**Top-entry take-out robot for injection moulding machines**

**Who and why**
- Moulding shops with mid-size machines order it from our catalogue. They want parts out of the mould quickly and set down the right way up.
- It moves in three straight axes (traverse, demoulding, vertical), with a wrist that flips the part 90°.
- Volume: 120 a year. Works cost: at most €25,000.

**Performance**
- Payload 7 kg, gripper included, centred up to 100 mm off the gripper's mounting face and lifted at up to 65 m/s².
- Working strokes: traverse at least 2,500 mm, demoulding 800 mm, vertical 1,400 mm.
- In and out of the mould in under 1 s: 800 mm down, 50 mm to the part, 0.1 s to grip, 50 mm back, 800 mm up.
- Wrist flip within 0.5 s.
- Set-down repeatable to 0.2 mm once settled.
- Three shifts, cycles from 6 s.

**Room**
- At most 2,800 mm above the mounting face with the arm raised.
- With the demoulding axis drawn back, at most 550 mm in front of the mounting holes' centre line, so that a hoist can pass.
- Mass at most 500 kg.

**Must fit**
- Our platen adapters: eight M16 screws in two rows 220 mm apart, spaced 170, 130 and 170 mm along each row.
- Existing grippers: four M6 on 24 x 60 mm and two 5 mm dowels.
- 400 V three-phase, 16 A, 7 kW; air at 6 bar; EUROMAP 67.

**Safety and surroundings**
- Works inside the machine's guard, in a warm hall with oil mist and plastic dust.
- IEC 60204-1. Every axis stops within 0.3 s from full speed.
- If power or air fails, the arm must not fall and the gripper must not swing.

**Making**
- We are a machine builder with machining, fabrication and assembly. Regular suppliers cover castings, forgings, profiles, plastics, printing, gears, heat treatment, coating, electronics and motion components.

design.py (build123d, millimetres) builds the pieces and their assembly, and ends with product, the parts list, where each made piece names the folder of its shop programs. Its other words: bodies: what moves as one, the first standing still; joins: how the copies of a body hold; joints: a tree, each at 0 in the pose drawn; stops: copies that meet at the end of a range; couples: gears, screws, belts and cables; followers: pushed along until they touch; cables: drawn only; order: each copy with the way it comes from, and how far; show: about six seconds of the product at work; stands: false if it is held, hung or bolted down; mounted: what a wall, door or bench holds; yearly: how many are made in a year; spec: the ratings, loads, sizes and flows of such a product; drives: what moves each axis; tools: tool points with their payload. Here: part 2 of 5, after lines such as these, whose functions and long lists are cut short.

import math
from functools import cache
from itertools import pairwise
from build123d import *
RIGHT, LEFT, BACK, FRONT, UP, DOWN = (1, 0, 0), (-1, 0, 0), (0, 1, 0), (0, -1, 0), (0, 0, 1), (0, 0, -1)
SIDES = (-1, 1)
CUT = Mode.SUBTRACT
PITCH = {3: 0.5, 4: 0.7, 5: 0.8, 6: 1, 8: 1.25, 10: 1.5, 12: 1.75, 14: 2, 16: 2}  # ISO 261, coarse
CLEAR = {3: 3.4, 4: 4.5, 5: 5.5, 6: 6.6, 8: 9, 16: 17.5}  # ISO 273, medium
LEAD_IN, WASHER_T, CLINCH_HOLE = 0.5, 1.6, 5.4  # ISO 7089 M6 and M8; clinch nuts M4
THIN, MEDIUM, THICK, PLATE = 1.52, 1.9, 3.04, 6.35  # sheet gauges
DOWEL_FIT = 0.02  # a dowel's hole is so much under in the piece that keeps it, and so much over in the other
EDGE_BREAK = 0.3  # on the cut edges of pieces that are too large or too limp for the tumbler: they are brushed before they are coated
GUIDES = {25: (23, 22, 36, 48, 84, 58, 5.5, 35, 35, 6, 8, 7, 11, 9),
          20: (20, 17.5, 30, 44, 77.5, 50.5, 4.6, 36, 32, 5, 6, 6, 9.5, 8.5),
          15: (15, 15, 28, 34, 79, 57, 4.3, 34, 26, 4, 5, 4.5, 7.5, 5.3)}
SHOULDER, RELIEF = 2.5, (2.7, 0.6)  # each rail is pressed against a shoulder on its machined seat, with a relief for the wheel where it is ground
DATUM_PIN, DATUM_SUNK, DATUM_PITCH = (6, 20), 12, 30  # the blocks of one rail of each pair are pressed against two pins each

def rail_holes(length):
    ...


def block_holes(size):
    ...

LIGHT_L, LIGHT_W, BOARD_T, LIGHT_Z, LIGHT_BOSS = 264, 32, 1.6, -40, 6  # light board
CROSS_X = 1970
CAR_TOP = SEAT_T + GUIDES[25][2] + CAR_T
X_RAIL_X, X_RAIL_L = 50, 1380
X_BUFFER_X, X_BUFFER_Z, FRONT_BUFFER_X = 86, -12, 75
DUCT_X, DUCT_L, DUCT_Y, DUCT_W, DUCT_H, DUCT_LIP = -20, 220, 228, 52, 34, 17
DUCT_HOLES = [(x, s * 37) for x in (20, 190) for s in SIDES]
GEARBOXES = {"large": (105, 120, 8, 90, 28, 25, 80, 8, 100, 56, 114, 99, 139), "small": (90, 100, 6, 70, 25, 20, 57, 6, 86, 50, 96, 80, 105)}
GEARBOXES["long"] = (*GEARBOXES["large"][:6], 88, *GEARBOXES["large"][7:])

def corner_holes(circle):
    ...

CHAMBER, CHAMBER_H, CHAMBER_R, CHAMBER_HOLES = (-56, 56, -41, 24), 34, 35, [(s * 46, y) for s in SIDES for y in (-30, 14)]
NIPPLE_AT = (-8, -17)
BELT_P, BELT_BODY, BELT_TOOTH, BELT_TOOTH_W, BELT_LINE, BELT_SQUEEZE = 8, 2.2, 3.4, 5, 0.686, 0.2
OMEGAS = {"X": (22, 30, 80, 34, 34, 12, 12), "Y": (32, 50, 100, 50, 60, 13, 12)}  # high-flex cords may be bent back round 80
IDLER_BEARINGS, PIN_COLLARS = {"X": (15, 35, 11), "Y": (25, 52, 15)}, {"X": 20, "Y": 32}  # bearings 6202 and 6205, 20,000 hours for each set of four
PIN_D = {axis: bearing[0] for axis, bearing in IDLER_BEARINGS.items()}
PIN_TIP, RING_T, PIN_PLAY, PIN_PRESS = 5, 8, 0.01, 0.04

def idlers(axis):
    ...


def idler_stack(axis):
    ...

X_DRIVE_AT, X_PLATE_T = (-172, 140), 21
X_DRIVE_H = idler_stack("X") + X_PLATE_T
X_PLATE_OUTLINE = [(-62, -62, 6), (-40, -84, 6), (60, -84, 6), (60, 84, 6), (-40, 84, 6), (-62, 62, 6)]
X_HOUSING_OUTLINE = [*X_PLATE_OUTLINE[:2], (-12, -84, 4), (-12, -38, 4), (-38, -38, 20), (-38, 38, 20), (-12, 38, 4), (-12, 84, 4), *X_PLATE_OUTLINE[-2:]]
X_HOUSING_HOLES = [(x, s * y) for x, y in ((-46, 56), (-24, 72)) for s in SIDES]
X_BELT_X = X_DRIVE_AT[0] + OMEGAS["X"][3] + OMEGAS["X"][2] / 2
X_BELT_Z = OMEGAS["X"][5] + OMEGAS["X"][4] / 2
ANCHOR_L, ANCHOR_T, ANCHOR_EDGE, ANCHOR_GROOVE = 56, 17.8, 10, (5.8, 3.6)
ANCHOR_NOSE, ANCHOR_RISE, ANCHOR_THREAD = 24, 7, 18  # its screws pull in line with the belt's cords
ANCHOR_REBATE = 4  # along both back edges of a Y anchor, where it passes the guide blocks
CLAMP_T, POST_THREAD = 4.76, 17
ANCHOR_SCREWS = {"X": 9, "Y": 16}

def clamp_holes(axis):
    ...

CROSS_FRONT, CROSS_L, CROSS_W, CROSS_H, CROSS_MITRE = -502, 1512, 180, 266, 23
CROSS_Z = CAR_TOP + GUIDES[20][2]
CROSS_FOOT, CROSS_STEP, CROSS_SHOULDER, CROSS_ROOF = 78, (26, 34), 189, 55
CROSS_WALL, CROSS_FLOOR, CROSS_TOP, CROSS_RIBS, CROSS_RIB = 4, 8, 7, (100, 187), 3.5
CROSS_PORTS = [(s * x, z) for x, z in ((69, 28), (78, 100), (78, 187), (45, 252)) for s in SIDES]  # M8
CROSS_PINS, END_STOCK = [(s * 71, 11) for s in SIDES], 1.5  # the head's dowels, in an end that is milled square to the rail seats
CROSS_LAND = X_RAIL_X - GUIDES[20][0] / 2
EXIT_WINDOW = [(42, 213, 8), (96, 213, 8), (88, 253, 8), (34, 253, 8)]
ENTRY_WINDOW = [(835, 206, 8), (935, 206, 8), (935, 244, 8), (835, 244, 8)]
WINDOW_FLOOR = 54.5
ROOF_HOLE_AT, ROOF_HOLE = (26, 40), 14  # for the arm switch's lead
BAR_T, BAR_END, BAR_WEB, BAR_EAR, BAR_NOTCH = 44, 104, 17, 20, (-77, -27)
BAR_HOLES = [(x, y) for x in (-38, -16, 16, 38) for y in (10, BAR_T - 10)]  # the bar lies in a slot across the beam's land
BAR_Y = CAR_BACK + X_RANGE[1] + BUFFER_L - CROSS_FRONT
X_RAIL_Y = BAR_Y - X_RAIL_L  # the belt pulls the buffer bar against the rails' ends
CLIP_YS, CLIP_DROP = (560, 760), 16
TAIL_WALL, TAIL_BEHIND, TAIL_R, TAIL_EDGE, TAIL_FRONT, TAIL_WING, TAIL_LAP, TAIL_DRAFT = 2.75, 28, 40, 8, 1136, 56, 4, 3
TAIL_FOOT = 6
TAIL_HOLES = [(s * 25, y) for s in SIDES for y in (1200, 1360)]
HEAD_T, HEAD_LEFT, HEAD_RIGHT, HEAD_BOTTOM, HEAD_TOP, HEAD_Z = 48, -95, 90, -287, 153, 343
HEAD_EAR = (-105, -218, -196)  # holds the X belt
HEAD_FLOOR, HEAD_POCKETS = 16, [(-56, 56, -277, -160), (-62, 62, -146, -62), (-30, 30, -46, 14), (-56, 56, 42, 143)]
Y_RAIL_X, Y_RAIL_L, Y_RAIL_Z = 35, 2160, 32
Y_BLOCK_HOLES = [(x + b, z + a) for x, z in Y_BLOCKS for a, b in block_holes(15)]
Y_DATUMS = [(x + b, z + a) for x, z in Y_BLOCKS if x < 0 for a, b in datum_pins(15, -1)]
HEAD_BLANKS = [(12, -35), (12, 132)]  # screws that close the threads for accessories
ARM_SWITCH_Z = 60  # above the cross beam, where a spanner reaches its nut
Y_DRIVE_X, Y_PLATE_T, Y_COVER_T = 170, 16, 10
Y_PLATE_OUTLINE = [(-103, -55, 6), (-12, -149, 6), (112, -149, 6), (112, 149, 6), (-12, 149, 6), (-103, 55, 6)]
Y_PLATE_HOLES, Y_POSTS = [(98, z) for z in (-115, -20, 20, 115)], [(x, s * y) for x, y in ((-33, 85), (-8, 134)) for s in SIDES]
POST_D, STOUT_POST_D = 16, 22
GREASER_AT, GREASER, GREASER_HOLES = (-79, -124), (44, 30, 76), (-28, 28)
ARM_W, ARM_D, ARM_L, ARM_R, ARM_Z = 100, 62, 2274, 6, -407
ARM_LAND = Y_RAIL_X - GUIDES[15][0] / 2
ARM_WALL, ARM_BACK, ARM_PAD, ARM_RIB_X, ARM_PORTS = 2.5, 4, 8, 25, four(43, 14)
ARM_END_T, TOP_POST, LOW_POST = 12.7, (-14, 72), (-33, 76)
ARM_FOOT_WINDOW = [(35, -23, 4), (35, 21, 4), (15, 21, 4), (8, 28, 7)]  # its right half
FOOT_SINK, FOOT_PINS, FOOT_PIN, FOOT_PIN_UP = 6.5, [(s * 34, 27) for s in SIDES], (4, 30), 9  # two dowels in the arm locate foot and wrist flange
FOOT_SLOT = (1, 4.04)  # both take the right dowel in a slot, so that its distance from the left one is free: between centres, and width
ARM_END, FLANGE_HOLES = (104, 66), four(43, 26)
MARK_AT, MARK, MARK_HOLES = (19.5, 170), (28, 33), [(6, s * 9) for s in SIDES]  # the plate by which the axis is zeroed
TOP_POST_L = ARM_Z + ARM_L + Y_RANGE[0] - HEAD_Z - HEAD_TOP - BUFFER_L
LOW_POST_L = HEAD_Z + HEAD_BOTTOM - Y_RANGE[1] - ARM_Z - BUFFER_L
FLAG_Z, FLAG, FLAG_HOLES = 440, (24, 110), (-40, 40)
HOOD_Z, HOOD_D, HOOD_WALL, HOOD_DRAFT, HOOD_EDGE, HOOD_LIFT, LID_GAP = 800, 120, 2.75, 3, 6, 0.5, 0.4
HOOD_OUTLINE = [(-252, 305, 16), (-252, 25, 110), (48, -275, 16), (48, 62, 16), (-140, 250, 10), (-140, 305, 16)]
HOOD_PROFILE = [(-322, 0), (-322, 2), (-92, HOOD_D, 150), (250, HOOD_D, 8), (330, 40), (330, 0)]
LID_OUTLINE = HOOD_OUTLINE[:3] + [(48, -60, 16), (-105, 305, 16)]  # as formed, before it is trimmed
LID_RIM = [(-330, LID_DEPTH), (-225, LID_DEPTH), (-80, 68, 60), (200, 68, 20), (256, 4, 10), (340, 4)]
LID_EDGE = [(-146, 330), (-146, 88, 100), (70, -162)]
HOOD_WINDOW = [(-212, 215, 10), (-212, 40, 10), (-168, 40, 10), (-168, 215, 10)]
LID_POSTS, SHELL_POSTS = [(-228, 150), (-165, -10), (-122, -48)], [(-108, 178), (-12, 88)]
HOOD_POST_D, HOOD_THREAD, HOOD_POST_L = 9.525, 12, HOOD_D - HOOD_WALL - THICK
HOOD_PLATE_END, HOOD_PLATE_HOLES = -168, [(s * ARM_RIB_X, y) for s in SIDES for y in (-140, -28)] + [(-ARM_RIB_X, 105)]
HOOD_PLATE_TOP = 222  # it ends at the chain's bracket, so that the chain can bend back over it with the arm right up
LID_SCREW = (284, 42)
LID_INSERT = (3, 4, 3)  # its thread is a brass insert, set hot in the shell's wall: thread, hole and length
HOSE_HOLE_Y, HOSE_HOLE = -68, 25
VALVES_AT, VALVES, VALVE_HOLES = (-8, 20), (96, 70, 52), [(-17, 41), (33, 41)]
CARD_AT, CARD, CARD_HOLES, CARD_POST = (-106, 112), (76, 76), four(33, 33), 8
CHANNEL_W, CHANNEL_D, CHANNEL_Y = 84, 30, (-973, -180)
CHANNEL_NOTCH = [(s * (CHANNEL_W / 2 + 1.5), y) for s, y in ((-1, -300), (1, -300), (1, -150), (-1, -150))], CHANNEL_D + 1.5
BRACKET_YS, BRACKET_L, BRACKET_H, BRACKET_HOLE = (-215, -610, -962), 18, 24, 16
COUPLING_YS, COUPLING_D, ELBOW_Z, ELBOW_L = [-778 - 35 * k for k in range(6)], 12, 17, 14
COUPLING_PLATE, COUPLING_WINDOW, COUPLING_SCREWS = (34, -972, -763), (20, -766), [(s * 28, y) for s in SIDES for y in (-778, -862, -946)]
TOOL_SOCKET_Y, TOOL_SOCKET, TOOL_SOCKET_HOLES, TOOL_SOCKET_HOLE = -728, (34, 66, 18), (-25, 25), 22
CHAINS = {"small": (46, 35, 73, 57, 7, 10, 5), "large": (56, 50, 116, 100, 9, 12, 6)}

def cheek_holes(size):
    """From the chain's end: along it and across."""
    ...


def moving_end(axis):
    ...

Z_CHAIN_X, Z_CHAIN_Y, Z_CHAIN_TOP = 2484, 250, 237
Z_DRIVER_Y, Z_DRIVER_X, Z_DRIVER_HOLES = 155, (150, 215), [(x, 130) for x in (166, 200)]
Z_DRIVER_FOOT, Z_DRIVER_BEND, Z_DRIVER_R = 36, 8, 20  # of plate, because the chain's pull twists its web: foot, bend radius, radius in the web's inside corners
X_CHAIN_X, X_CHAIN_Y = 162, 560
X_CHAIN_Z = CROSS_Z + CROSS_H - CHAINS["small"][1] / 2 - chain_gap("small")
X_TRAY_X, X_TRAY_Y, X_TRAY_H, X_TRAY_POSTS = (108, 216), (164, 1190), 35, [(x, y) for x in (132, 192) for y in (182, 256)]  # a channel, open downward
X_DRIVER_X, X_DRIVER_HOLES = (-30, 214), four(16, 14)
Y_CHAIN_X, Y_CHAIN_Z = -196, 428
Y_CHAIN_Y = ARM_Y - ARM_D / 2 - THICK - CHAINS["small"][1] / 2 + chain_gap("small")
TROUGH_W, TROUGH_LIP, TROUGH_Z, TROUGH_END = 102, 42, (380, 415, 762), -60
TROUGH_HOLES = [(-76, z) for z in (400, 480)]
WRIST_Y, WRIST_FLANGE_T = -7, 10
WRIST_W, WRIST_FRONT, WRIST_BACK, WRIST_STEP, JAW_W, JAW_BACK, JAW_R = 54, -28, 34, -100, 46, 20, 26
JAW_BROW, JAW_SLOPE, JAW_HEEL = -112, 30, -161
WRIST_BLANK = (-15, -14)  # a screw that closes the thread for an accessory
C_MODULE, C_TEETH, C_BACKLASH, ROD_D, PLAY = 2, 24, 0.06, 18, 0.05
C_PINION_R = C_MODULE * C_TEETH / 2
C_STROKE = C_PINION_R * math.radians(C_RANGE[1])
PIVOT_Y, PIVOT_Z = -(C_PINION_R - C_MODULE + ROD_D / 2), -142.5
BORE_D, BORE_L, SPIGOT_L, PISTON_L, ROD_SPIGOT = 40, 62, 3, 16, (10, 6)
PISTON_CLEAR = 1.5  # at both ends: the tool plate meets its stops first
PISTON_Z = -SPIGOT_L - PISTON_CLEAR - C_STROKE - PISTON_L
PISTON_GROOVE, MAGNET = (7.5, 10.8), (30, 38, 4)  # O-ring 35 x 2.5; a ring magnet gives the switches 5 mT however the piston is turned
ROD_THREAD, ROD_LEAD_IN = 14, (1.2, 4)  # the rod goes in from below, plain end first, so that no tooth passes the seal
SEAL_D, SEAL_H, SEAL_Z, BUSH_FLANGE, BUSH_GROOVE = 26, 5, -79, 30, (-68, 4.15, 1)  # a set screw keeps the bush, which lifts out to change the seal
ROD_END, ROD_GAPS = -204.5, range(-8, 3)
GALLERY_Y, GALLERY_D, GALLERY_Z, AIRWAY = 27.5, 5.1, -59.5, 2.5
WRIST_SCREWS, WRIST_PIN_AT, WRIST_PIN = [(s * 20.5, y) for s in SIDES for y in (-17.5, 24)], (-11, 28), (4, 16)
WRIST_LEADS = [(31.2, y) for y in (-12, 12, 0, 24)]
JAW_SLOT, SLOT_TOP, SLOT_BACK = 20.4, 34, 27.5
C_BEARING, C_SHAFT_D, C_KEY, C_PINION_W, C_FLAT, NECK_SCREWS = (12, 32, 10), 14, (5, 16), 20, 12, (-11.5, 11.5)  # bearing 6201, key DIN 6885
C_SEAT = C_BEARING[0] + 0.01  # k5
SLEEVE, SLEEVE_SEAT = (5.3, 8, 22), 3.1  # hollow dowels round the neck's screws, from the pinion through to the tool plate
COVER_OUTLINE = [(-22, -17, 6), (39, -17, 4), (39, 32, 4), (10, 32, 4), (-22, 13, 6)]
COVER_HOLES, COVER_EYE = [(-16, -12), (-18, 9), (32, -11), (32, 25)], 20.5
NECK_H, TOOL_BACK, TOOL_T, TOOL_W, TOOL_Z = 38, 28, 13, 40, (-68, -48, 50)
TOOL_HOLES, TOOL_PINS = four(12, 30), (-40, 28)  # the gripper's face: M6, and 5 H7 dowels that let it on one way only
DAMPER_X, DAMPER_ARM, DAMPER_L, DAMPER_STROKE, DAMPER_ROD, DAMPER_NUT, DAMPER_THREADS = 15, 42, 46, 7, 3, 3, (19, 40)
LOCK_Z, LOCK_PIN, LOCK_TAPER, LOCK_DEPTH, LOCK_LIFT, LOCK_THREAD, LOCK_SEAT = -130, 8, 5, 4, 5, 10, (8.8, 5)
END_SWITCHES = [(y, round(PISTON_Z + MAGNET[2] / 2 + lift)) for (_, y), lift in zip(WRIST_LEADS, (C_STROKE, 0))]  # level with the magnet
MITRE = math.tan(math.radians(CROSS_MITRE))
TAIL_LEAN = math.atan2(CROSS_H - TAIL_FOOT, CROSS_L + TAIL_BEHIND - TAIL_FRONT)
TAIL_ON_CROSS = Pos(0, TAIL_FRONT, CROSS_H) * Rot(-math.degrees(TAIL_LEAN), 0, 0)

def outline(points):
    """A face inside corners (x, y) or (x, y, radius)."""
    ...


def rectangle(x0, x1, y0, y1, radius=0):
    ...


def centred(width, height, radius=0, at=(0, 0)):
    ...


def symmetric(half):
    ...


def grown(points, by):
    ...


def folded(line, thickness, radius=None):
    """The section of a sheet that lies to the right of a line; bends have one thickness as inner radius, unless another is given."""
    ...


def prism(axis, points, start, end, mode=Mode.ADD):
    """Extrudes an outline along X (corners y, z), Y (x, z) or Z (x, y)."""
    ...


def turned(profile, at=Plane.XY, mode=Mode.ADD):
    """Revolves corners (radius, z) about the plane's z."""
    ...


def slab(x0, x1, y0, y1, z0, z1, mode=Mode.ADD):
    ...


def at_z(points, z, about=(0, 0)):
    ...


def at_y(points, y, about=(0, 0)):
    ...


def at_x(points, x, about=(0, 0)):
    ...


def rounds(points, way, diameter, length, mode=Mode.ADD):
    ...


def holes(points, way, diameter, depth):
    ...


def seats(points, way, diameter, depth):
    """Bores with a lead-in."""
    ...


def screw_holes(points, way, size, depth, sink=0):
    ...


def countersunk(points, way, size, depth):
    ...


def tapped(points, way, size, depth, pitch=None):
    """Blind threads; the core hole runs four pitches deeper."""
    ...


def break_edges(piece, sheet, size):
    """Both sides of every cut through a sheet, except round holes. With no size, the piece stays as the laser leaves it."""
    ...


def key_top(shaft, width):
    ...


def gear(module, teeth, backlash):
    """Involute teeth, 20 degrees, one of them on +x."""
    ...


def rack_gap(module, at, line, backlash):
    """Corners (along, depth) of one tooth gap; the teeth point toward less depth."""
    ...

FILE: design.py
def make_grease_chamber():
    x0, x1, y0, y1 = CHAMBER
    with BuildPart() as chamber:
        prism("Z", rectangle(x0, x1, y0, y1, 4), -CHAMBER_H, 0)
        holes([(0, 0, 0)], DOWN, 2 * CHAMBER_R, CHAMBER_H)
        screw_holes(at_z(CHAMBER_HOLES, -CHAMBER_H), UP, 5, CHAMBER_H, 12)
        holes(at_x([NIPPLE_AT], x0), RIGHT, 6, 8)
        holes(at_x([NIPPLE_AT], x0), RIGHT, 6 - PITCH[6], 26)
    return chamber.part


def make_x_housing():
    with BuildPart() as housing:
        prism("Z", X_HOUSING_OUTLINE, -X_DRIVE_H, -X_PLATE_T)
        screw_holes(at_z(X_HOUSING_HOLES, -X_PLATE_T), DOWN, 8, X_DRIVE_H)
    return housing.part


def make_x_drive_plate():
    _, circle, screw, pilot = GEARBOXES["small"][:4]
    with BuildPart() as plate:
        prism("Z", X_PLATE_OUTLINE, -X_PLATE_T, 0)
        seats([(0, 0, 0)], DOWN, pilot, X_PLATE_T)
        holes(at_z(corner_holes(circle), 0), DOWN, screw, X_PLATE_T)
        screw_holes(at_z(X_HOUSING_HOLES + idlers("X"), 0), DOWN, 8, X_PLATE_T, 9)
        seats(at_z(idlers("X"), -X_PLATE_T), UP, PIN_D["X"], PIN_TIP + 0.3)
    return plate.part


def idler_profile(axis):
    r, width, seat, deep = OMEGAS[axis][2] / 2, OMEGAS[axis][4], IDLER_BEARINGS[axis][1] / 2 - 0.01, IDLER_BEARINGS[axis][2]
    half = [(r, 1), (r - 1, 0), (seat + LEAD_IN, 0), (seat, LEAD_IN), (seat, deep), (seat - 2, deep)]
    return half + [(x, width - z) for x, z in reversed(half)]


def make_x_idler():
    with BuildPart() as idler:
        turned(idler_profile("X"))
    return idler.part


def make_y_idler():
    with BuildPart() as idler:
        turned(idler_profile("Y"))
    return idler.part


def pin_profile(axis):
    r, collar, low, high = (PIN_D[axis] - PIN_PLAY) / 2, OMEGAS[axis][5], -OMEGAS[axis][6], idler_stack(axis) + PIN_TIP
    tight, wide = (PIN_D[axis] + PIN_PRESS) / 2, PIN_COLLARS[axis] / 2
    return [(0, low), (tight - LEAD_IN, low), (tight, low + LEAD_IN), (tight, 0), (wide, 0), (wide, collar), (r, collar), (r, high - LEAD_IN), (r - LEAD_IN, high), (0, high)]


def make_x_idler_pin():
    with BuildPart() as pin:
        turned(pin_profile("X"))
        tapped([(0, 0, idler_stack("X") + PIN_TIP)], DOWN, 8, POST_THREAD)
    return pin.part


def make_y_idler_pin():
    with BuildPart() as pin:
        turned(pin_profile("Y"))
        tapped([(0, 0, idler_stack("Y") + PIN_TIP)], DOWN, 8, POST_THREAD)
    return pin.part


def ring_profile(axis, length=RING_T):
    return rectangle(PIN_D[axis] / 2 + 0.1, PIN_COLLARS[axis] / 2, 0, length)


def sleeve_profile(axis):
    return ring_profile(axis, OMEGAS[axis][4] - 2 * IDLER_BEARINGS[axis][2])


def make_x_idler_sleeve():
    with BuildPart() as sleeve:
        turned(sleeve_profile("X"))
    return sleeve.part


def make_y_idler_sleeve():
    with BuildPart() as sleeve:
        turned(sleeve_profile("Y"))
    return sleeve.part


def make_idler_ring():
    with BuildPart() as ring:
        turned(ring_profile("X"))
    return ring.part


def make_y_idler_ring():
    with BuildPart() as ring:
        turned(ring_profile("Y"))
    return ring.part


def make_cable_duct():
    a, b = DUCT_W / 2, DUCT_W / 2 + DUCT_LIP + 2
    with BuildPart() as duct:
        prism("X", folded([(-b, 0), (-a, 0), (-a, -DUCT_H), (a, -DUCT_H), (a, 0), (b, 0)], THIN), 0, DUCT_L)
        screw_holes(at_z(DUCT_HOLES, 0), DOWN, 5, THIN)
    return duct.part


def z_driver_top():
    return at_z(cheek_holes("large"), Z_CHAIN_TOP - CAR_TOP, (Z_CHAIN_X + moving_end("Z") - CROSS_X, Z_CHAIN_Y))


def make_z_chain_driver(edge=EDGE_BREAK):
    (x0, x1), (end, _, high) = Z_DRIVER_X, z_driver_top()[0]
    with BuildPart() as driver:
        prism("X", folded([(Z_DRIVER_Y - Z_DRIVER_FOOT, PLATE), (Z_DRIVER_Y, PLATE), (Z_DRIVER_Y, high + PLATE), (Z_CHAIN_Y + 74, high + PLATE)], PLATE, Z_DRIVER_BEND), x0, end + 48)
        prism("Y", [(x0, 0), (x1, 0), (x1, 30, Z_DRIVER_R), (end + 48, high - 40), (end + 48, high + 9), (end - 60, high + 9), (end - 60, high - 24, Z_DRIVER_R), (x0, 60)],
              0, 2 * Z_CHAIN_Y, Mode.INTERSECT)
        screw_holes(at_z(Z_DRIVER_HOLES, 0) + z_driver_top(), UP, 6, PLATE)
        break_edges(driver, PLATE, edge)
    return driver.part


def x_tray_top():
    return X_CHAIN_Z - CHAINS["small"][1] / 2 - CAR_TOP


def x_tray_holes():
    return [(X_CHAIN_X + b, X_CHAIN_Y + a, x_tray_top()) for a, b in cheek_holes("small")]


def make_x_chain_tray(edge=EDGE_BREAK):
    (x0, x1), high = X_TRAY_X, x_tray_top()
    with BuildPart() as tray:
        prism("Y", folded([(x0, high - X_TRAY_H), (x0, high), (x1, high), (x1, high - X_TRAY_H)], THICK), *X_TRAY_Y)
        screw_holes(at_z(X_TRAY_POSTS, high), DOWN, 8, THICK)
        screw_holes(x_tray_holes(), DOWN, 5, THICK)
        break_edges(tray, THICK, edge)
    return tray.part


def tray_post_profile():
    return [(r or CLEAR[8] / 2, z) for r, z in post_profile(x_tray_top() - THICK, STOUT_POST_D)]


def make_tray_post():
    with BuildPart() as post:
        turned(tray_post_profile())
    return post.part


# Cross beam

def cross_section():
    """Its outside as extruded, and the three chambers."""
    side, wall = CROSS_W / 2, CROSS_WALL
    lean = (side - CROSS_ROOF) / (CROSS_H - CROSS_SHOULDER)
    inside = lambda z: side - wall * math.hypot(1, lean) - lean * (z - CROSS_SHOULDER)
    low, high, rib, roof = *CROSS_RIBS, CROSS_RIB / 2, CROSS_H - CROSS_TOP
    outside = symmetric([(CROSS_FOOT, -SHOULDER, 2), (CROSS_FOOT, CROSS_STEP[0], 1), (side, CROSS_STEP[1], 3), (side, CROSS_SHOULDER, 12), (CROSS_ROOF, CROSS_H, 10)])
    chambers = [[(64, CROSS_FLOOR, 4), (64, 19, 2), (61, 22, 2), (61, 36, 5), (side - wall, 38, 3), (side - wall, low - 8, 3), (70, low - 8, 5), (70, low - rib, 1)],
                [(70, low + rib, 1), (70, low + 8, 5), (side - wall, low + 8, 3), (side - wall, high - 8, 3), (70, high - 8, 5), (70, high - rib, 1)],
                [(70, high + rib, 1), (70, high + 8, 5), (inside(high + 8), high + 8, 2), (inside(244), 244, 3), (37, 244, 5), (37, roof, 3)]]
    return outside, [symmetric(half) for half in chambers]


def x_driver_y():
    return X_CHAIN_Y + moving_end("X") + CHAINS["small"][0] / 2 - CROSS_FRONT


def land_slots():
    """Where the land between the rails is milled away: for the buffer bar, and at the mitre."""
    return [(BAR_Y - 0.05, BAR_Y + BAR_T + 0.05), (CROSS_L - 12, CROSS_L)]


def make_cross_beam():
    outside, chambers = cross_section()
    with BuildPart() as beam:
        prism("Y", outside, 0, CROSS_L)
        for chamber in chambers:
            prism("Y", chamber, 0, CROSS_L, CUT)
        prism("X", [(CROSS_L, 0), (CROSS_L, CROSS_H), (CROSS_L - MITRE * CROSS_H, CROSS_H)], -CROSS_W, CROSS_W, CUT)
        for s in SIDES:  # the rail seats
            slab(s * CROSS_LAND, s * CROSS_W, 0, CROSS_L, -SHOULDER, 0, CUT)
        for y0, y1 in land_slots():
            slab(-CROSS_W, CROSS_W, y0, y1, -SHOULDER, 0, CUT)
        tapped(at_y(CROSS_PORTS, 0), BACK, 8, 24)
        seats(at_y(CROSS_PINS, 0), BACK, DATUM_PIN[0] - DOWEL_FIT, DATUM_SUNK + 2)
        prism("X", EXIT_WINDOW, -CROSS_W, -WINDOW_FLOOR, CUT)
        prism("X", ENTRY_WINDOW, WINDOW_FLOOR, CROSS_W, CUT)
        holes([(s * X_RAIL_X, X_RAIL_Y + y, 0) for s in SIDES for y in rail_holes(X_RAIL_L)], UP, 5, CROSS_FLOOR)
        holes(at_z(BAR_HOLES, 0, (0, BAR_Y)), UP, 6, CROSS_FLOOR)
        holes(at_z(TAIL_HOLES, CROSS_H) + at_z(X_DRIVER_HOLES, CROSS_H, (0, x_driver_y())), DOWN, 5, CROSS_TOP)
        holes([(CROSS_W / 2, y, CROSS_RIBS[1] - 20) for y in CLIP_YS], LEFT, 4, CROSS_WALL)
        holes(at_z([ROOF_HOLE_AT], CROSS_H), DOWN, ROOF_HOLE, CROSS_TOP)
    return beam.part


def x_pull_holes():
    """The two screws along the X belt, as x and z on the cross beam."""
    return [(X_BELT_X + BELT_BODY - BELT_LINE, CAR_TOP + X_BELT_Z - CROSS_Z + s * ANCHOR_SCREWS["X"]) for s in SIDES]


def make_buffer_bar():
    x, z = X_BUFFER_X, CAR_TOP + X_BUFFER_Z - CROSS_Z
    with BuildPart() as bar:
        prism("Y", symmetric([(48, -BAR_WEB, 10), (x - 10, z - 12, 8), (x + 12, z - 12, 10), (BAR_END, z + 20, 10), (BAR_END, BAR_WEB, 4), (CROSS_FOOT + 4.5, BAR_WEB, 2), (CROSS_FOOT + 4.5, 0, 4.5)]), 0, BAR_T)
        prism("Y", rectangle(-2 * BAR_END, BAR_NOTCH[0], BAR_NOTCH[1], 2 * BAR_WEB, 4), 0, BAR_T - BAR_EAR, CUT)  # takes the belt anchor's nose
        screw_holes(at_z(BAR_HOLES, 0), DOWN, 6, BAR_WEB)
        screw_holes(at_y(x_pull_holes(), 0), BACK, 6, BAR_T)
        tapped([(s * x, 0, z) for s in SIDES], BACK, 6, 12)
    return bar.part


def anchor_screws(axis, away=0):
    return [(BELT_LINE, -ANCHOR_NOSE - away, s * ANCHOR_SCREWS[axis]) for s in SIDES]


def anchor(axis):
    """x out of the toothed face, y along the belt."""
    half, (groove, deep) = OMEGAS[axis][1] / 2 + ANCHOR_EDGE, ANCHOR_GROOVE
    slab(-ANCHOR_T, 0, 0, ANCHOR_L, -half, half)
    slab(-ANCHOR_T, ANCHOR_RISE, -ANCHOR_NOSE, 0, -half, half)
    with Locations(*[(-deep / 2, BELT_P * k, 0) for k in range(1, ANCHOR_L // BELT_P + 1)]):
        Box(deep, groove, 2 * half, mode=CUT)
    holes(at_x(clamp_holes(axis), 0), LEFT, 5, ANCHOR_T)
    tapped(anchor_screws(axis), BACK, 6, ANCHOR_THREAD)


def make_x_belt_anchor():
    with BuildPart() as part:
        anchor("X")
    return part.part


def make_y_belt_anchor():
    land = OMEGAS["Y"][1] / 2
    with BuildPart() as part:
        anchor("Y")
        for s in SIDES:
            slab(-ANCHOR_T, ANCHOR_REBATE - ANCHOR_T, -ANCHOR_NOSE, ANCHOR_L, s * land, s * (land + ANCHOR_EDGE), CUT)
    return part.part


def clamp_plate(axis):
    half = OMEGAS[axis][1] / 2 + ANCHOR_EDGE + 1
    prism("X", rectangle(2, ANCHOR_L - 2, -half, half, 3), BELT_BODY, BELT_BODY + CLAMP_T)
    screw_holes(at_x(clamp_holes(axis), BELT_BODY), RIGHT, 5, CLAMP_T)


def make_x_belt_clamp():
    with BuildPart() as part:
        clamp_plate("X")
    return part.part


def make_y_belt_clamp():
    with BuildPart() as part:
        clamp_plate("Y")
    return part.part


def x_driver_holes():
    return [(X_CHAIN_X + b, a - CHAINS["small"][0] / 2, 0) for a, b in cheek_holes("small")]


def make_x_chain_driver():
    with BuildPart() as driver:
        prism("Z", rectangle(*X_DRIVER_X, -24, 24, 5), 0, THICK)
        screw_holes(at_z(X_DRIVER_HOLES, 0) + x_driver_holes(), UP, 5, THICK)
    return driver.part


def on_beam(axis, points, mode):
    """In the tail: extrudes an outline that is drawn on the cross beam, across it (X) or along it (Y)."""
    plane, way = {"X": (Plane.YZ.offset(-200), RIGHT), "Y": (Plane.XZ.offset(300 - TAIL_FRONT), (0, math.cos(TAIL_LEAN), math.sin(TAIL_LEAN)))}[axis]
    extrude(TAIL_ON_CROSS.inverse() * plane.location * outline(points), amount=900, dir=way, mode=mode)


@cache
def tail_body(wall):
    """The tail's solid shape, so far outside its inner face; z is the way it leaves its tool."""
    side, gap, flare, low, rear = CROSS_W / 2, 0.6, math.tan(math.radians(TAIL_DRAFT)), -45, CROSS_L + TAIL_BEHIND
    lean = (side - CROSS_ROOF) / (CROSS_H - CROSS_SHOULDER)
    with BuildPart() as body:
        prism("Y", grown(symmetric([(side + 1 + flare * (110 - low), low), (side + 1 - flare * 90, 200)]), wall), -300, 900)
        on_beam("X", grown([(TAIL_FRONT - 200, -100), (rear + 100 * MITRE, -100), (rear - MITRE * CROSS_H, CROSS_H, TAIL_R), (TAIL_FRONT - 200, CROSS_H)], wall), Mode.INTERSECT)
        on_beam("Y", grown(symmetric([(side + gap + lean * (CROSS_SHOULDER + 100), -100), (CROSS_ROOF + gap - lean * 30, CROSS_H + 30)]), wall), Mode.INTERSECT)
        across = lambda e: e.geom_type == GeomType.LINE and abs(e.tangent_at().X) > 0.99
        fillet([e for e in body.edges() if e.center().Z > low + 1 and not across(e)], TAIL_EDGE + wall)
    return body.part


def tail_scrap():
    """What is trimmed off, as y and z on the cross beam."""
    rear = lambda z: CROSS_L - TAIL_LAP - MITRE * z
    crease, front, back = CROSS_SHOULDER + 2, TAIL_FRONT - 200, CROSS_L + 150
    return [(TAIL_FRONT - 8, CROSS_H + 10), (TAIL_FRONT + TAIL_WING, crease, 30), (rear(crease), crease, 20), (rear(TAIL_FOOT), TAIL_FOOT), (back, TAIL_FOOT), (back, -200), (front, -200), (front, CROSS_H + 10)]


def make_tail():
    with BuildPart() as tail:
        add(tail_body(TAIL_WALL))
        add(tail_body(0), mode=CUT)
        on_beam("X", tail_scrap(), CUT)
        screw_holes([(TAIL_ON_CROSS.inverse() * Pos(p)).position for p in at_z(TAIL_HOLES, CROSS_H - 1)], (0, -math.sin(TAIL_LEAN), math.cos(TAIL_LEAN)), 6, TAIL_WALL + 2)
    return tail.part


# Head and vertical drive

def on_head(points):
    return [(x, z + CROSS_Z - HEAD_Z) for x, z in points]


def greaser_holes():
    return [(GREASER_AT[0], GREASER_AT[1] + z) for z in GREASER_HOLES]


def make_head():
    ear, low, high = HEAD_EAR
    with BuildPart() as head:
        prism("Y", [(ear, HEAD_BOTTOM, 4), *rectangle(HEAD_LEFT, HEAD_RIGHT, HEAD_BOTTOM, HEAD_TOP, 4)[1:], (HEAD_LEFT, high, 10), (ear, low, 10)], 0, HEAD_T)
        for pocket in HEAD_POCKETS:
            prism("Y", rectangle(*pocket, 10), HEAD_FLOOR, HEAD_T, CUT)
        screw_holes(at_y(Y_BLOCK_HOLES, 0), BACK, 4, HEAD_FLOOR)
        screw_holes(at_y(on_head(CROSS_PORTS), 0), BACK, 8, HEAD_T, 9)
        seats(at_y(on_head(CROSS_PINS), HEAD_T), FRONT, DATUM_PIN[0] + DOWEL_FIT, DATUM_SUNK)
        seats(at_y(Y_DATUMS, 0), BACK, DATUM_PIN[0] - DOWEL_FIT, DATUM_SUNK + 1)
        screw_holes(at_y(on_head(x_pull_holes()), 0), BACK, 6, HEAD_T)
        tapped(at_x(HEAD_BLANKS, HEAD_LEFT), RIGHT, 6, 12)
        tapped([(Y_DRIVE_X - x, 0, z) for x, z in Y_PLATE_HOLES], BACK, 8, 18)
        tapped(at_y(greaser_holes(), 0), BACK, 5, 11)
        holes([(0, 0, ARM_SWITCH_Z)], BACK, 12, HEAD_FLOOR)
        tapped(at_y(TROUGH_HOLES, HEAD_T, (0, -HEAD_Z)), FRONT, 6, 11)
    return head.part


def make_y_drive_plate():
    _, circle, screw, pilot = GEARBOXES["large"][:4]
    with BuildPart() as plate:
        prism("Z", Y_PLATE_OUTLINE, -Y_PLATE_T, 0)
        seats([(0, 0, 0)], DOWN, pilot, Y_PLATE_T)
        holes(at_z(corner_holes(circle), 0), DOWN, screw, Y_PLATE_T)
        screw_holes(at_z(Y_PLATE_HOLES, -Y_PLATE_T), UP, 8, Y_PLATE_T, 6)
        screw_holes(at_z(Y_POSTS, 0), DOWN, 8, Y_PLATE_T)
        seats(at_z(idlers("Y"), -Y_PLATE_T), UP, PIN_D["Y"], OMEGAS["Y"][6] + 0.5)
    return plate.part


def make_y_front_plate():
    with BuildPart() as plate:
        prism("Z", Y_PLATE_OUTLINE, -Y_COVER_T, 0)
        countersunk(at_z(Y_POSTS, -Y_COVER_T), UP, 8, Y_COVER_T)
        screw_holes(at_z(idlers("Y"), 0), DOWN, 8, Y_COVER_T)
        seats(at_z(idlers("Y"), 0), DOWN, PIN_D["Y"], PIN_TIP + 0.3)
    return plate.part


def post_profile(length, diameter=POST_D):
    r = diameter / 2
    return [(0, 0), (r - LEAD_IN, 0), (r, LEAD_IN), (r, length - LEAD_IN), (r - LEAD_IN, length), (0, length)]


def make_drive_post():
    with BuildPart() as post:
        turned(post_profile(idler_stack("Y"), STOUT_POST_D))
        tapped([(0, 0, 0)], UP, 8, POST_THREAD)
        tapped([(0, 0, idler_stack("Y"))], DOWN, 8, POST_THREAD)
    return post.part


def trough_holes():
    return [(Y_CHAIN_X + b, Y_CHAIN_Y + CHAINS["small"][1] / 2, Y_CHAIN_Z + a) for a, b in cheek_holes("small")]


def make_y_chain_trough(edge=EDGE_BREAK):
    left, right, back, (low, start, high) = Y_CHAIN_X - TROUGH_W / 2, Y_CHAIN_X + TROUGH_W / 2, trough_holes()[0][1], TROUGH_Z
    with BuildPart() as trough:
        prism("Z", folded([(TROUGH_END, CROSS_FRONT + THICK), (right + THICK, CROSS_FRONT + THICK), (right + THICK, back + THICK), (left - THICK, back + THICK), (left - THICK, back - TROUGH_LIP)][::-1], THICK), low, high)
        corner = left + 2 * THICK
        prism("Y", [(left - 10, low), (corner + start - low, low), (corner, start), (left - 10, start)], back - TROUGH_LIP, back + THICK, CUT)
        slab(left - 10, TROUGH_END, CROSS_FRONT, back - TROUGH_LIP, HEAD_Z + HEAD_TOP, high, CUT)
        screw_holes(trough_holes(), BACK, 5, THICK)
        screw_holes(at_y(TROUGH_HOLES, CROSS_FRONT), BACK, 6, THICK)
        break_edges(trough, THICK, edge)
    return trough.part


# Vertical arm

def arm_chamber():
    x, front, back = ARM_W / 2 - ARM_WALL, ARM_WALL - ARM_D / 2, ARM_D / 2 + SHOULDER - ARM_BACK
    pad, rib = ARM_D / 2 - ARM_PAD, ARM_PAD - ARM_D / 2
    boss = lambda y: [(x, y - 6, 1), (37.5, y - 6, 4), (37.5, y + 6, 4), (x, y + 6, 1)]
    return symmetric([(ARM_RIB_X - 5, front, 1), (ARM_RIB_X - 5, rib, 2), (ARM_RIB_X + 5, rib, 2), (ARM_RIB_X + 5, front, 1), (x, front, 3.5), *boss(-14), *boss(14)[:3],
                      (x, 20, 1), (x, pad, 1), (ARM_LAND - ARM_BACK, pad, 2), (ARM_LAND - ARM_BACK, back, 1)])


def arm_section():
    """Its outside: a land stands between the two rail seats."""
    side, back, groove = ARM_W / 2, ARM_D / 2, ARM_LAND + RELIEF[0]
    return symmetric([(side, -back, ARM_R), (side, back, ARM_R), (groove, back), (groove, back - RELIEF[1]), (ARM_LAND, back - RELIEF[1]), (ARM_LAND, back + SHOULDER)])


def on_arm_front(points):
    return [(x, -ARM_D / 2, y + HOOD_Z - ARM_Z) for x, y in points]


def valve_holes():
    return [(VALVES_AT[0] + x, VALVES_AT[1] + y) for x, y in VALVE_HOLES]


def bracket_holes():
    return [(s * ARM_RIB_X, y) for y in BRACKET_YS for s in SIDES]

def make_arm():
    with BuildPart() as arm:
        prism("Z", arm_section(), 0, ARM_L)
        prism("Z", arm_chamber(), 0, ARM_L, CUT)
        seats(at_z(FOOT_PINS, 0), UP, FOOT_PIN[0] - DOWEL_FIT, FOOT_PIN_UP + 2)
        tapped(at_x(MARK_HOLES, -ARM_W / 2, MARK_AT), RIGHT, 3, 6)
        holes(at_z(ARM_PORTS, 0), UP, 5, ARM_L)
        holes(at_z(ARM_PORTS, 0), UP, 6, 22)
        holes(at_z(ARM_PORTS, ARM_L), DOWN, 6, 20)
        holes([(s * Y_RAIL_X, ARM_D / 2, Y_RAIL_Z + z) for s in SIDES for z in rail_holes(Y_RAIL_L)], FRONT, 4, ARM_PAD)  # spotted through the rails
        holes([(0, ARM_D / 2 + SHOULDER, FLAG_Z + z) for z in FLAG_HOLES], FRONT, 3, ARM_BACK)
        holes(on_arm_front(HOOD_PLATE_HOLES + valve_holes() + bracket_holes()), BACK, 4, ARM_PAD)
        holes(on_arm_front([(0, HOSE_HOLE_Y)]), BACK, HOSE_HOLE, ARM_WALL)
    return arm.part


def y_pull_holes():
    return [(ARM_W / 2 + ANCHOR_T + BELT_LINE, s * ANCHOR_SCREWS["Y"]) for s in SIDES]


def arm_end_outline(post):
    (x, y), side, back = post, ARM_END[0] / 2, ARM_END[1] / 2
    return [(-side, -back, 6), (56, -back, 6), (76, -24, 4), (76, 24, 4), (x + 13, y + 13, 12), (x - 13, y + 13, 12), (-side, back, 6)]


def make_arm_cap():
    with BuildPart() as cap:
        prism("Z", arm_end_outline(TOP_POST), 0, ARM_END_T)
        screw_holes(at_z(ARM_PORTS + y_pull_holes() + [TOP_POST], 0), UP, 6, ARM_END_T)
    return cap.part


def hole_and_slot(top, depth, about=(0, 0)):
    """For the arm's two dowels, each with a lead-in."""
    (hole, slot), (length, width) = at_z(FOOT_PINS, top, about), FOOT_SLOT
    seats([hole], DOWN, FOOT_PIN[0] + DOWEL_FIT, depth)
    for wider, deep, taper in ((0, depth, 0), (2 * LEAD_IN, LEAD_IN, 45)):
        with BuildSketch(Plane(slot)) as mouth:
            SlotCenterToCenter(length, width + wider)
        extrude(mouth.sketch, amount=-deep, taper=taper, mode=CUT)


def make_arm_foot():
    """It has its own screws, so that the wrist comes off while the belt stays anchored."""
    with BuildPart() as foot:
        prism("Z", arm_end_outline(LOW_POST), -ARM_END_T, 0)
        prism("Z", symmetric(ARM_FOOT_WINDOW), -ARM_END_T, 0, CUT)
        screw_holes(at_z(ARM_PORTS, -ARM_END_T), UP, 6, ARM_END_T, FOOT_SINK)
        screw_holes(at_z(y_pull_holes() + [LOW_POST], 0), DOWN, 6, ARM_END_T)
        holes(at_z(FLANGE_HOLES, 0), DOWN, 6, ARM_END_T)
        hole_and_slot(0, ARM_END_T)
    return foot.part


def make_zero_mark():
    with BuildPart() as mark:
        prism("X", centred(*MARK, 2), -THIN, 0)
        screw_holes(at_x(MARK_HOLES, 0), LEFT, 3, THIN)
    return mark.part


def make_top_post():
    with BuildPart() as post:
        turned(post_profile(TOP_POST_L))
        tapped([(0, 0, 0)], UP, 6, POST_THREAD)
        tapped([(0, 0, TOP_POST_L)], DOWN, 6, POST_THREAD)
    return post.part


def make_low_post():
    with BuildPart() as post:
        turned(post_profile(LOW_POST_L))
        holes([(0, 0, 0)], UP, 6, LOW_POST_L)
    return post.part


def make_switch_flag():
    with BuildPart() as flag:
        prism("Y", centred(*FLAG, 3), 0, THICK)
        screw_holes([(0, 0, z) for z in FLAG_HOLES], BACK, 3, THICK)
    return flag.part


def hood_cheek_holes():
    return [(Y_CHAIN_X + b, Y_CHAIN_Z + moving_end("Y") + a - HOOD_Z) for a, b in cheek_holes("small")]


def make_hood_plate(edge=EDGE_BREAK):
    with BuildPart() as plate:
        prism("Z", grown(HOOD_OUTLINE, -HOOD_WALL - 1), 0, THICK)
        slab(-300, 100, HOOD_PLATE_END, HOOD_PLATE_TOP, 0, THICK, Mode.INTERSECT)
        screw_holes(at_z(HOOD_PLATE_HOLES + valve_holes(), 0), UP, 4, THICK)
        screw_holes(at_z(hood_cheek_holes(), 0), UP, 5, THICK)
        countersunk(at_z(LID_POSTS + SHELL_POSTS, 0), UP, 4, THICK)
        holes(at_z(CARD_HOLES, 0, CARD_AT), UP, 3, THICK)
        holes([(0, HOSE_HOLE_Y, 0)], UP, HOSE_HOLE, THICK)
        break_edges(plate, THICK, edge)
    return plate.part


def make_hood_post():
    with BuildPart() as post:
        turned(post_profile(HOOD_POST_L, HOOD_POST_D))
        tapped([(0, 0, 0)], UP, 4, HOOD_THREAD)
        tapped([(0, 0, HOOD_POST_L)], DOWN, 4, HOOD_THREAD)
    return post.part


def hood_body(corners, sides, front):
    """A hood's solid shape, grown by so much at its sides and its front."""
    draft, low = math.tan(math.radians(HOOD_DRAFT)), -10
    with BuildPart() as body:
        loft([Pos(0, 0, z) * outline(grown(corners, sides - draft * z)) for z in (low, HOOD_D + 10)], ruled=True)
        prism("X", grown([(y, z or low - 10, *r) for y, z, *r in HOOD_PROFILE], front), -300, 100, Mode.INTERSECT)
        roof = [f for f in body.faces() if f.normal_at().Z > 0.3]
        fillet([e for e in body.edges() if sum(e in f.edges() for f in roof) == 1], HOOD_EDGE + min(sides, front))
    return body.part


def chain_notch(right=None):
    """Its outline and its depth."""
    _, height, width = CHAINS["small"][:3]
    return rectangle(Y_CHAIN_X - width / 2 - 3, right or Y_CHAIN_X + width / 2 + 3, 285, 330), THICK + height + 3


def shell_blank():
    with BuildPart() as blank:
        add(hood_body(HOOD_OUTLINE, 0, 0))
        add(hood_body(HOOD_OUTLINE, -HOOD_WALL, -HOOD_WALL), mode=CUT)
        slab(-300, 100, -340, 340, -20, HOOD_LIFT, CUT)
    return blank.part


def lid_screw(out):
    """Its place, so far outside the shell's left wall, and the way it points."""
    (y, z), draft = LID_SCREW, math.radians(HOOD_DRAFT)
    way = Vector(math.cos(draft), 0, -math.sin(draft))
    return [tuple(Vector(HOOD_OUTLINE[0][0] + z * math.tan(draft), y, z) - way * out)], tuple(way)


def make_hood_shell():
    with BuildPart() as shell:
        add(shell_blank())
        for corners, deep in (chain_notch(), CHANNEL_NOTCH):
            prism("Z", corners, 0, deep, CUT)
        prism("Z", HOOD_WINDOW, HOOD_D - 2 * HOOD_WALL, HOOD_D, CUT)
        screw_holes(at_z(LID_POSTS + SHELL_POSTS, HOOD_D), DOWN, 5, HOOD_WALL)
        holes(*lid_screw(1), LID_INSERT[1], HOOD_WALL + 2)
    return shell.part


def lid_blank(trimmed=False):
    with BuildPart() as blank:
        add(hood_body(LID_OUTLINE, LID_GAP + HOOD_WALL, HOOD_WALL))
        add(hood_body(LID_OUTLINE, LID_GAP, 0), mode=CUT)
        if trimmed:
            prism("X", LID_RIM + [(LID_RIM[-1][0], -30), (LID_RIM[0][0], -30)], -300, 100, CUT)
    return blank.part


def lid_scrap():
    return [(100, LID_EDGE[0][1])] + LID_EDGE + [(100, LID_EDGE[-1][1])]


def make_hood_lid():
    corners, deep = chain_notch(100)
    with BuildPart() as lid:
        add(lid_blank(trimmed=True))
        prism("Z", corners, 0, deep, CUT)
        prism("Z", lid_scrap(), 0, 2 * HOOD_D, CUT)
        screw_holes(at_z(LID_POSTS, HOOD_D), UP, 5, HOOD_WALL)
        screw_holes(*lid_screw(HOOD_WALL + 1), 3, HOOD_WALL + 2)
    return lid.part


def make_io_card():
    with BuildPart() as card:
        prism("Z", centred(*CARD, 2), 0, BOARD_T)
        holes(at_z(CARD_HOLES, 0), UP, 3.2, BOARD_T)
    return card.part


def make_hose_channel(edge=EDGE_BREAK):
    half = CHANNEL_W / 2
    with BuildPart() as channel:
        prism("Y", folded([(-half, 0.5), (-half, CHANNEL_D), (half, CHANNEL_D), (half, 0.5)], MEDIUM), *CHANNEL_Y)
        for s in SIDES:
            screw_holes([(s * half, y, BRACKET_HOLE) for y in BRACKET_YS], (-s, 0, 0), 4, MEDIUM)
        prism("Z", rectangle(-COUPLING_WINDOW[0], COUPLING_WINDOW[0], CHANNEL_Y[0] - 10, COUPLING_WINDOW[1], 5), 0, CHANNEL_D, CUT)
        screw_holes(at_z(COUPLING_SCREWS, CHANNEL_D), DOWN, 3, MEDIUM)
        holes([(0, TOOL_SOCKET_Y, CHANNEL_D)], DOWN, TOOL_SOCKET_HOLE, MEDIUM)
        screw_holes([(0, TOOL_SOCKET_Y + y, CHANNEL_D) for y in TOOL_SOCKET_HOLES], DOWN, 3, MEDIUM)
        break_edges(channel, MEDIUM, edge)
    return channel.part


def make_coupling_plate():
    half, low, high = COUPLING_PLATE
    with BuildPart() as plate:
        prism("Z", rectangle(-half, half, low, high, 3), 0, MEDIUM)
        holes([(0, y, 0) for y in COUPLING_YS], UP, COUPLING_D + 0.3, MEDIUM)
        screw_holes(at_z(COUPLING_SCREWS, 0), UP, 3, MEDIUM)
    return plate.part


def make_channel_bracket():
    half = CHANNEL_W / 2 - MEDIUM
    with BuildPart() as bracket:
        prism("Y", folded([(half, BRACKET_H), (half, 0), (-half, 0), (-half, BRACKET_H)], THICK), -BRACKET_L / 2, BRACKET_L / 2)
        screw_holes([(s * ARM_RIB_X, 0, 0) for s in SIDES], UP, 4, THICK)
        for s in SIDES:
            holes([(s * half, 0, BRACKET_HOLE)], (-s, 0, 0), CLINCH_HOLE, THICK)
    return bracket.part


# Wrist

def make_wrist_flange():
    with BuildPart() as flange:
        prism("Z", centred(*ARM_END, ARM_R, (0, -WRIST_Y)), 0, WRIST_FLANGE_T)
        rounds([(0, 0, 0)], DOWN, BORE_D - 2 * PLAY, SPIGOT_L)
        screw_holes(at_z(FLANGE_HOLES, 0, (0, -WRIST_Y)), UP, 6, WRIST_FLANGE_T)
        hole_and_slot(WRIST_FLANGE_T, WRIST_FLANGE_T, (0, -WRIST_Y))
        seats(at_z([WRIST_PIN_AT], 0), UP, WRIST_PIN[0] + DOWEL_FIT, WRIST_FLANGE_T)
        screw_holes(at_z(WRIST_SCREWS, WRIST_FLANGE_T), DOWN, 5, WRIST_FLANGE_T, 5.5)
        holes(at_z(WRIST_LEADS, 0), UP, 5.2, WRIST_FLANGE_T)
        holes([(0, 0, WRIST_FLANGE_T)], DOWN, 5, WRIST_FLANGE_T + SPIGOT_L)
        holes([(0, GALLERY_Y, WRIST_FLANGE_T)], DOWN, 5, WRIST_FLANGE_T)
    return flange.part


def damper_seats():
    """Where each shock absorber leaves the housing, and the way it looks: for the upright tool, and for the flipped one."""
    return [((DAMPER_X, WRIST_FRONT, PIVOT_Z + DAMPER_ARM), FRONT), ((DAMPER_X, PIVOT_Y + DAMPER_ARM, JAW_HEEL), DOWN)]


def make_wrist_housing():
    front, low, side, chin = PIVOT_Y - JAW_R, PIVOT_Z - JAW_R, JAW_W / 2, PIVOT_Y + 18
    pivot, brow = (PIVOT_Y, PIVOT_Z), JAW_BROW + (front - WRIST_FRONT) * math.tan(math.radians(JAW_SLOPE))
    with BuildPart() as housing:
        prism("X", [(WRIST_FRONT, 0), (WRIST_FRONT, JAW_BROW, 7), (front, brow, 16), (front, low, JAW_R), (chin, low, 6), (chin + JAW_HEEL - low, JAW_HEEL, 10), (JAW_BACK, JAW_HEEL, 1),
                    (JAW_BACK, WRIST_STEP, 7), (WRIST_BACK, WRIST_STEP, 3), (WRIST_BACK, 0)], -WRIST_W / 2, WRIST_W / 2)
        for s in SIDES:
            slab(s * side, s * WRIST_W, front, WRIST_BACK, low, WRIST_STEP + 4, CUT)
        seats([(0, 0, -1.15)], DOWN, BORE_D, BORE_L - 1.15)
        holes([(0, 0, 0)], DOWN, BORE_D + 3.6, 1.15)  # O-ring 40 x 1.5
        holes([(0, 0, 0)], DOWN, SEAL_D, -SEAL_Z)
        holes([(0, 0, 0)], DOWN, ROD_D, -low)
        holes([(0, GALLERY_Y, 0)], DOWN, GALLERY_D, 5 - GALLERY_Z)
        holes([(0, GALLERY_Y, 0)], DOWN, 8.4, 1.15)  # O-ring 5 x 1.5
        holes([(0, WRIST_BACK, GALLERY_Z)], FRONT, 5, WRIST_BACK - GALLERY_Y + 1)
        holes([(0, WRIST_BACK, GALLERY_Z)], FRONT, 5 - PITCH[5], WRIST_BACK - BORE_D / 2 + 1)
        holes([(WRIST_W / 2, 0, BUSH_GROOVE[0])], LEFT, 4, (WRIST_W - SEAL_D) / 2 + 1)
        tapped(at_z(WRIST_SCREWS, 0), DOWN, 5, 13)
        seats(at_z([WRIST_PIN_AT], 0), DOWN, WRIST_PIN[0] - DOWEL_FIT, WRIST_PIN[1] / 2 + 2)
        prism("Y", [(-JAW_SLOT / 2, low), (JAW_SLOT / 2, low), (JAW_SLOT / 2, PIVOT_Z + SLOT_TOP, 7), (-JAW_SLOT / 2, PIVOT_Z + SLOT_TOP, 7)], front, PIVOT_Y + SLOT_BACK, CUT)
        for s in SIDES:
            seats(at_x([pivot], s * side), (-s, 0, 0), C_BEARING[1], side)
            tapped(at_x(COVER_HOLES, s * side, pivot), (-s, 0, 0), 3, 6)
        tapped(at_x(END_SWITCHES, WRIST_W / 2), LEFT, 3, 5)
        tapped(at_y([WRIST_BLANK], WRIST_FRONT), BACK, 4, 7.5)
        for (at, way), deep in zip(damper_seats(), DAMPER_THREADS):
            tapped([at], -Vector(way), 10, deep, 1)
        holes([(0, JAW_BACK, LOCK_Z)], FRONT, 14, JAW_BACK - ROD_D / 2 + 4)
    return housing.part


def piston_profile():
    r, groove, (spigot, deep), (low, high) = BORE_D / 2 - PLAY, BORE_D / 2 - 2.1, ROD_SPIGOT, PISTON_GROOVE
    hub, step = MAGNET[0] / 2 - PLAY, MAGNET[2]
    return [(spigot / 2, 0), (hub - LEAD_IN, 0), (hub, LEAD_IN), (hub, step), (r - LEAD_IN, step), (r, step + LEAD_IN), (r, low), (groove, low), (groove, high), (r, high),
            (r, PISTON_L - LEAD_IN), (r - LEAD_IN, PISTON_L), (7, PISTON_L), (7, PISTON_L - 6.5), (CLEAR[6] / 2, PISTON_L - 6.5), (CLEAR[6] / 2, deep + 0.3), (spigot / 2, deep + 0.3)]


def make_wrist_piston():
    with BuildPart() as piston:
        turned(piston_profile())
    return piston.part


def rod_profile():
    r, spigot, high, low = (ROD_D - PLAY) / 2, (ROD_SPIGOT[0] - PLAY) / 2, ROD_SPIGOT[1], ROD_END - PISTON_Z
    return [(0, low), (r - 1, low), (r, low + 1), (r, -ROD_LEAD_IN[1]), (r - ROD_LEAD_IN[0], 0), (spigot, 0), (spigot, high - LEAD_IN), (spigot - LEAD_IN, high), (0, high)]


def rod_gaps():
    return [PIVOT_Z - PISTON_Z + k * math.pi * C_MODULE for k in ROD_GAPS]


def lock_radius(y):
    """Of the pin as it stands engaged, so far behind the rack's axis."""
    return LOCK_PIN / 2 - (JAW_BACK - LOCK_THREAD + LEAD_IN - y) * math.tan(math.radians(LOCK_TAPER))


def make_wrist_rack():
    taper, (seat, deep), run_in = math.radians(LOCK_TAPER), LOCK_SEAT, 2
    beside_pin = seat / 2 / math.cos(taper) - lock_radius(ROD_D / 2)
    with BuildPart() as rack:
        turned(rod_profile())
        for z in rod_gaps():
            prism("X", [(y, along) for along, y in rack_gap(C_MODULE, z, PIVOT_Y + C_PINION_R, C_BACKLASH)], -ROD_D, ROD_D, CUT)
        tapped([(0, 0, ROD_SPIGOT[1])], DOWN, 6, ROD_THREAD)
        for lift, s in ((0, 1), (C_STROKE, -1)):  # the lock's seat for each end of the stroke
            way = Vector(0, -math.cos(taper), s * math.sin(taper))
            holes([Vector(0, ROD_D / 2, LOCK_Z - PISTON_Z - lift + s * beside_pin) - way * run_in], way, seat, deep + run_in)
    return rack.part


def bush_profile():
    r, bore, high, low = SEAL_D / 2 - 0.02, ROD_D / 2 + 0.01, PISTON_Z - PISTON_CLEAR + BORE_L, SEAL_Z + SEAL_H + 0.5 + BORE_L
    at, width, deep = BUSH_GROOVE
    groove = [(x, at + BORE_L + s * width / 2) for x, s in ((r, -1), (SEAL_D / 2 - deep, -1), (SEAL_D / 2 - deep, 1), (r, 1))]
    return [(bore + LEAD_IN, low), (r - LEAD_IN, low), (r, low + LEAD_IN), *groove, (r, 0), (BUSH_FLANGE / 2, 0), (BUSH_FLANGE / 2, high),
            (bore + LEAD_IN, high), (bore, high - LEAD_IN), (bore, low + LEAD_IN)]


def make_wrist_bush():
    with BuildPart() as bush:
        turned(bush_profile())
    return bush.part


def c_pinion_blank():
    r, tip, half = C_SHAFT_D / 2, C_PINION_R + C_MODULE, C_PINION_W / 2
    return [(r, -half), (tip, -half), (tip, half), (r + LEAD_IN, half), (r, half - LEAD_IN)]


def make_wrist_pinion():
    """z along its shaft; its flat looks toward -x."""
    with BuildPart() as pinion:
        turned(c_pinion_blank())
        extrude(gear(C_MODULE, C_TEETH, C_BACKLASH), amount=C_PINION_W, both=True, mode=Mode.INTERSECT)
        slab(-2 * C_PINION_R, -C_FLAT, -2 * C_PINION_R, 2 * C_PINION_R, -C_PINION_W, C_PINION_W, CUT)
        slab(0, key_top(C_SHAFT_D, C_KEY[0]) + 0.2, -C_KEY[0] / 2, C_KEY[0] / 2, -C_PINION_W, C_PINION_W, CUT)  # keyway DIN 6885
        tapped([(-C_FLAT, y, 0) for y in NECK_SCREWS], RIGHT, 5, 13.5)
        seats([(-C_FLAT, y, 0) for y in NECK_SCREWS], RIGHT, SLEEVE[1], SLEEVE_SEAT)
        holes([(-C_FLAT, 0, 0)], RIGHT, 4, C_FLAT)  # a set screw holds it in the middle of the jaw
    return pinion.part


def c_shaft_profile():
    r, seat, end = (C_SHAFT_D - 0.03) / 2, C_SEAT / 2, JAW_W / 2 - 0.3
    half = [(r, JAW_W / 2 - C_BEARING[2] - LEAD_IN), (r - 0.3, JAW_W / 2 - C_BEARING[2]), (seat, JAW_W / 2 - C_BEARING[2]), (seat, end - LEAD_IN), (seat - LEAD_IN, end), (0, end)]
    return half + [(x, -z) for x, z in reversed(half)]


def make_wrist_shaft():
    with BuildPart() as shaft:
        turned(c_shaft_profile())
        prism("X", centred(*C_KEY, C_KEY[0] / 2), key_top(C_SHAFT_D, C_KEY[0]) - C_KEY[0], C_SHAFT_D, CUT)
    return shaft.part


def make_wrist_key():
    top = key_top(C_SHAFT_D, C_KEY[0])
    with BuildPart() as key:
        prism("X", centred(*C_KEY, C_KEY[0] / 2), top - C_KEY[0], top)
    return key.part


def make_wrist_cover():
    with BuildPart() as cover:
        prism("X", COVER_OUTLINE, -THIN / 2, THIN / 2)
        screw_holes(at_x(COVER_HOLES, -THIN / 2), RIGHT, 3, THIN)
        holes([(-THIN / 2, 0, 0)], RIGHT, COVER_EYE, THIN)  # clears the bearing's inner ring
    return cover.part


def make_wrist_neck():
    with BuildPart() as neck:
        prism("Y", centred(C_PINION_W - 1, NECK_H, 2), -TOOL_BACK, -C_FLAT)
        holes([(0, -C_FLAT, z) for z in NECK_SCREWS], FRONT, SLEEVE[1], TOOL_BACK)
    return neck.part


def make_tool_plate():
    (tip, shoulder, top), face = TOOL_Z, -TOOL_BACK - TOOL_T
    with BuildPart() as plate:
        prism("Y", symmetric([(6, tip, 3), (TOOL_W / 2, shoulder, 6), (TOOL_W / 2, top, 4)]), face, -TOOL_BACK)
        screw_holes([(0, face, z) for z in NECK_SCREWS], BACK, 5, TOOL_T, 6)
        seats([(0, -TOOL_BACK, z) for z in NECK_SCREWS], FRONT, SLEEVE[1], SLEEVE_SEAT)
        holes(at_y(TOOL_HOLES, face), BACK, 6, TOOL_T)
        holes([(0, face, z) for z in TOOL_PINS], BACK, 5, TOOL_T)
    return plate.part


# Bought units, by their outer sizes

def rail_section(size, play=0):
    width, height = GUIDES[size][:2]
    side, waist = width / 2, 0.36 * width
    return grown(symmetric([(side, 0), (side, 0.25 * height), (waist, 0.42 * height), (waist, 0.58 * height), (side, 0.72 * height), (side, height - 1), (side - 1, height)]), play)


def make_rail(size, length):
    height, (hole, bore, sink) = GUIDES[size][1], GUIDES[size][11:]
    with BuildPart() as rail:
        prism("X", rail_section(size), 0, length)
        holes([(x, 0, height) for x in rail_holes(length)], DOWN, hole, height)
        holes([(x, 0, height) for x in rail_holes(length)], DOWN, bore, sink)
    return rail.part


def make_block(size):
    top, width, length, steel, gap, _, _, screw, depth = GUIDES[size][2:11]
    with BuildPart() as block:
        prism("X", rectangle(-width / 2, width / 2, gap, top), -steel / 2, steel / 2)
        prism("X", rectangle(0.5 - width / 2, width / 2 - 0.5, gap, top - 1, 2), -length / 2, length / 2)  # ball returns and wipers
        prism("X", rail_section(size, 0.02), -length / 2, length / 2, CUT)
        holes(at_z(block_holes(size), top), DOWN, screw, depth)
    return block.part
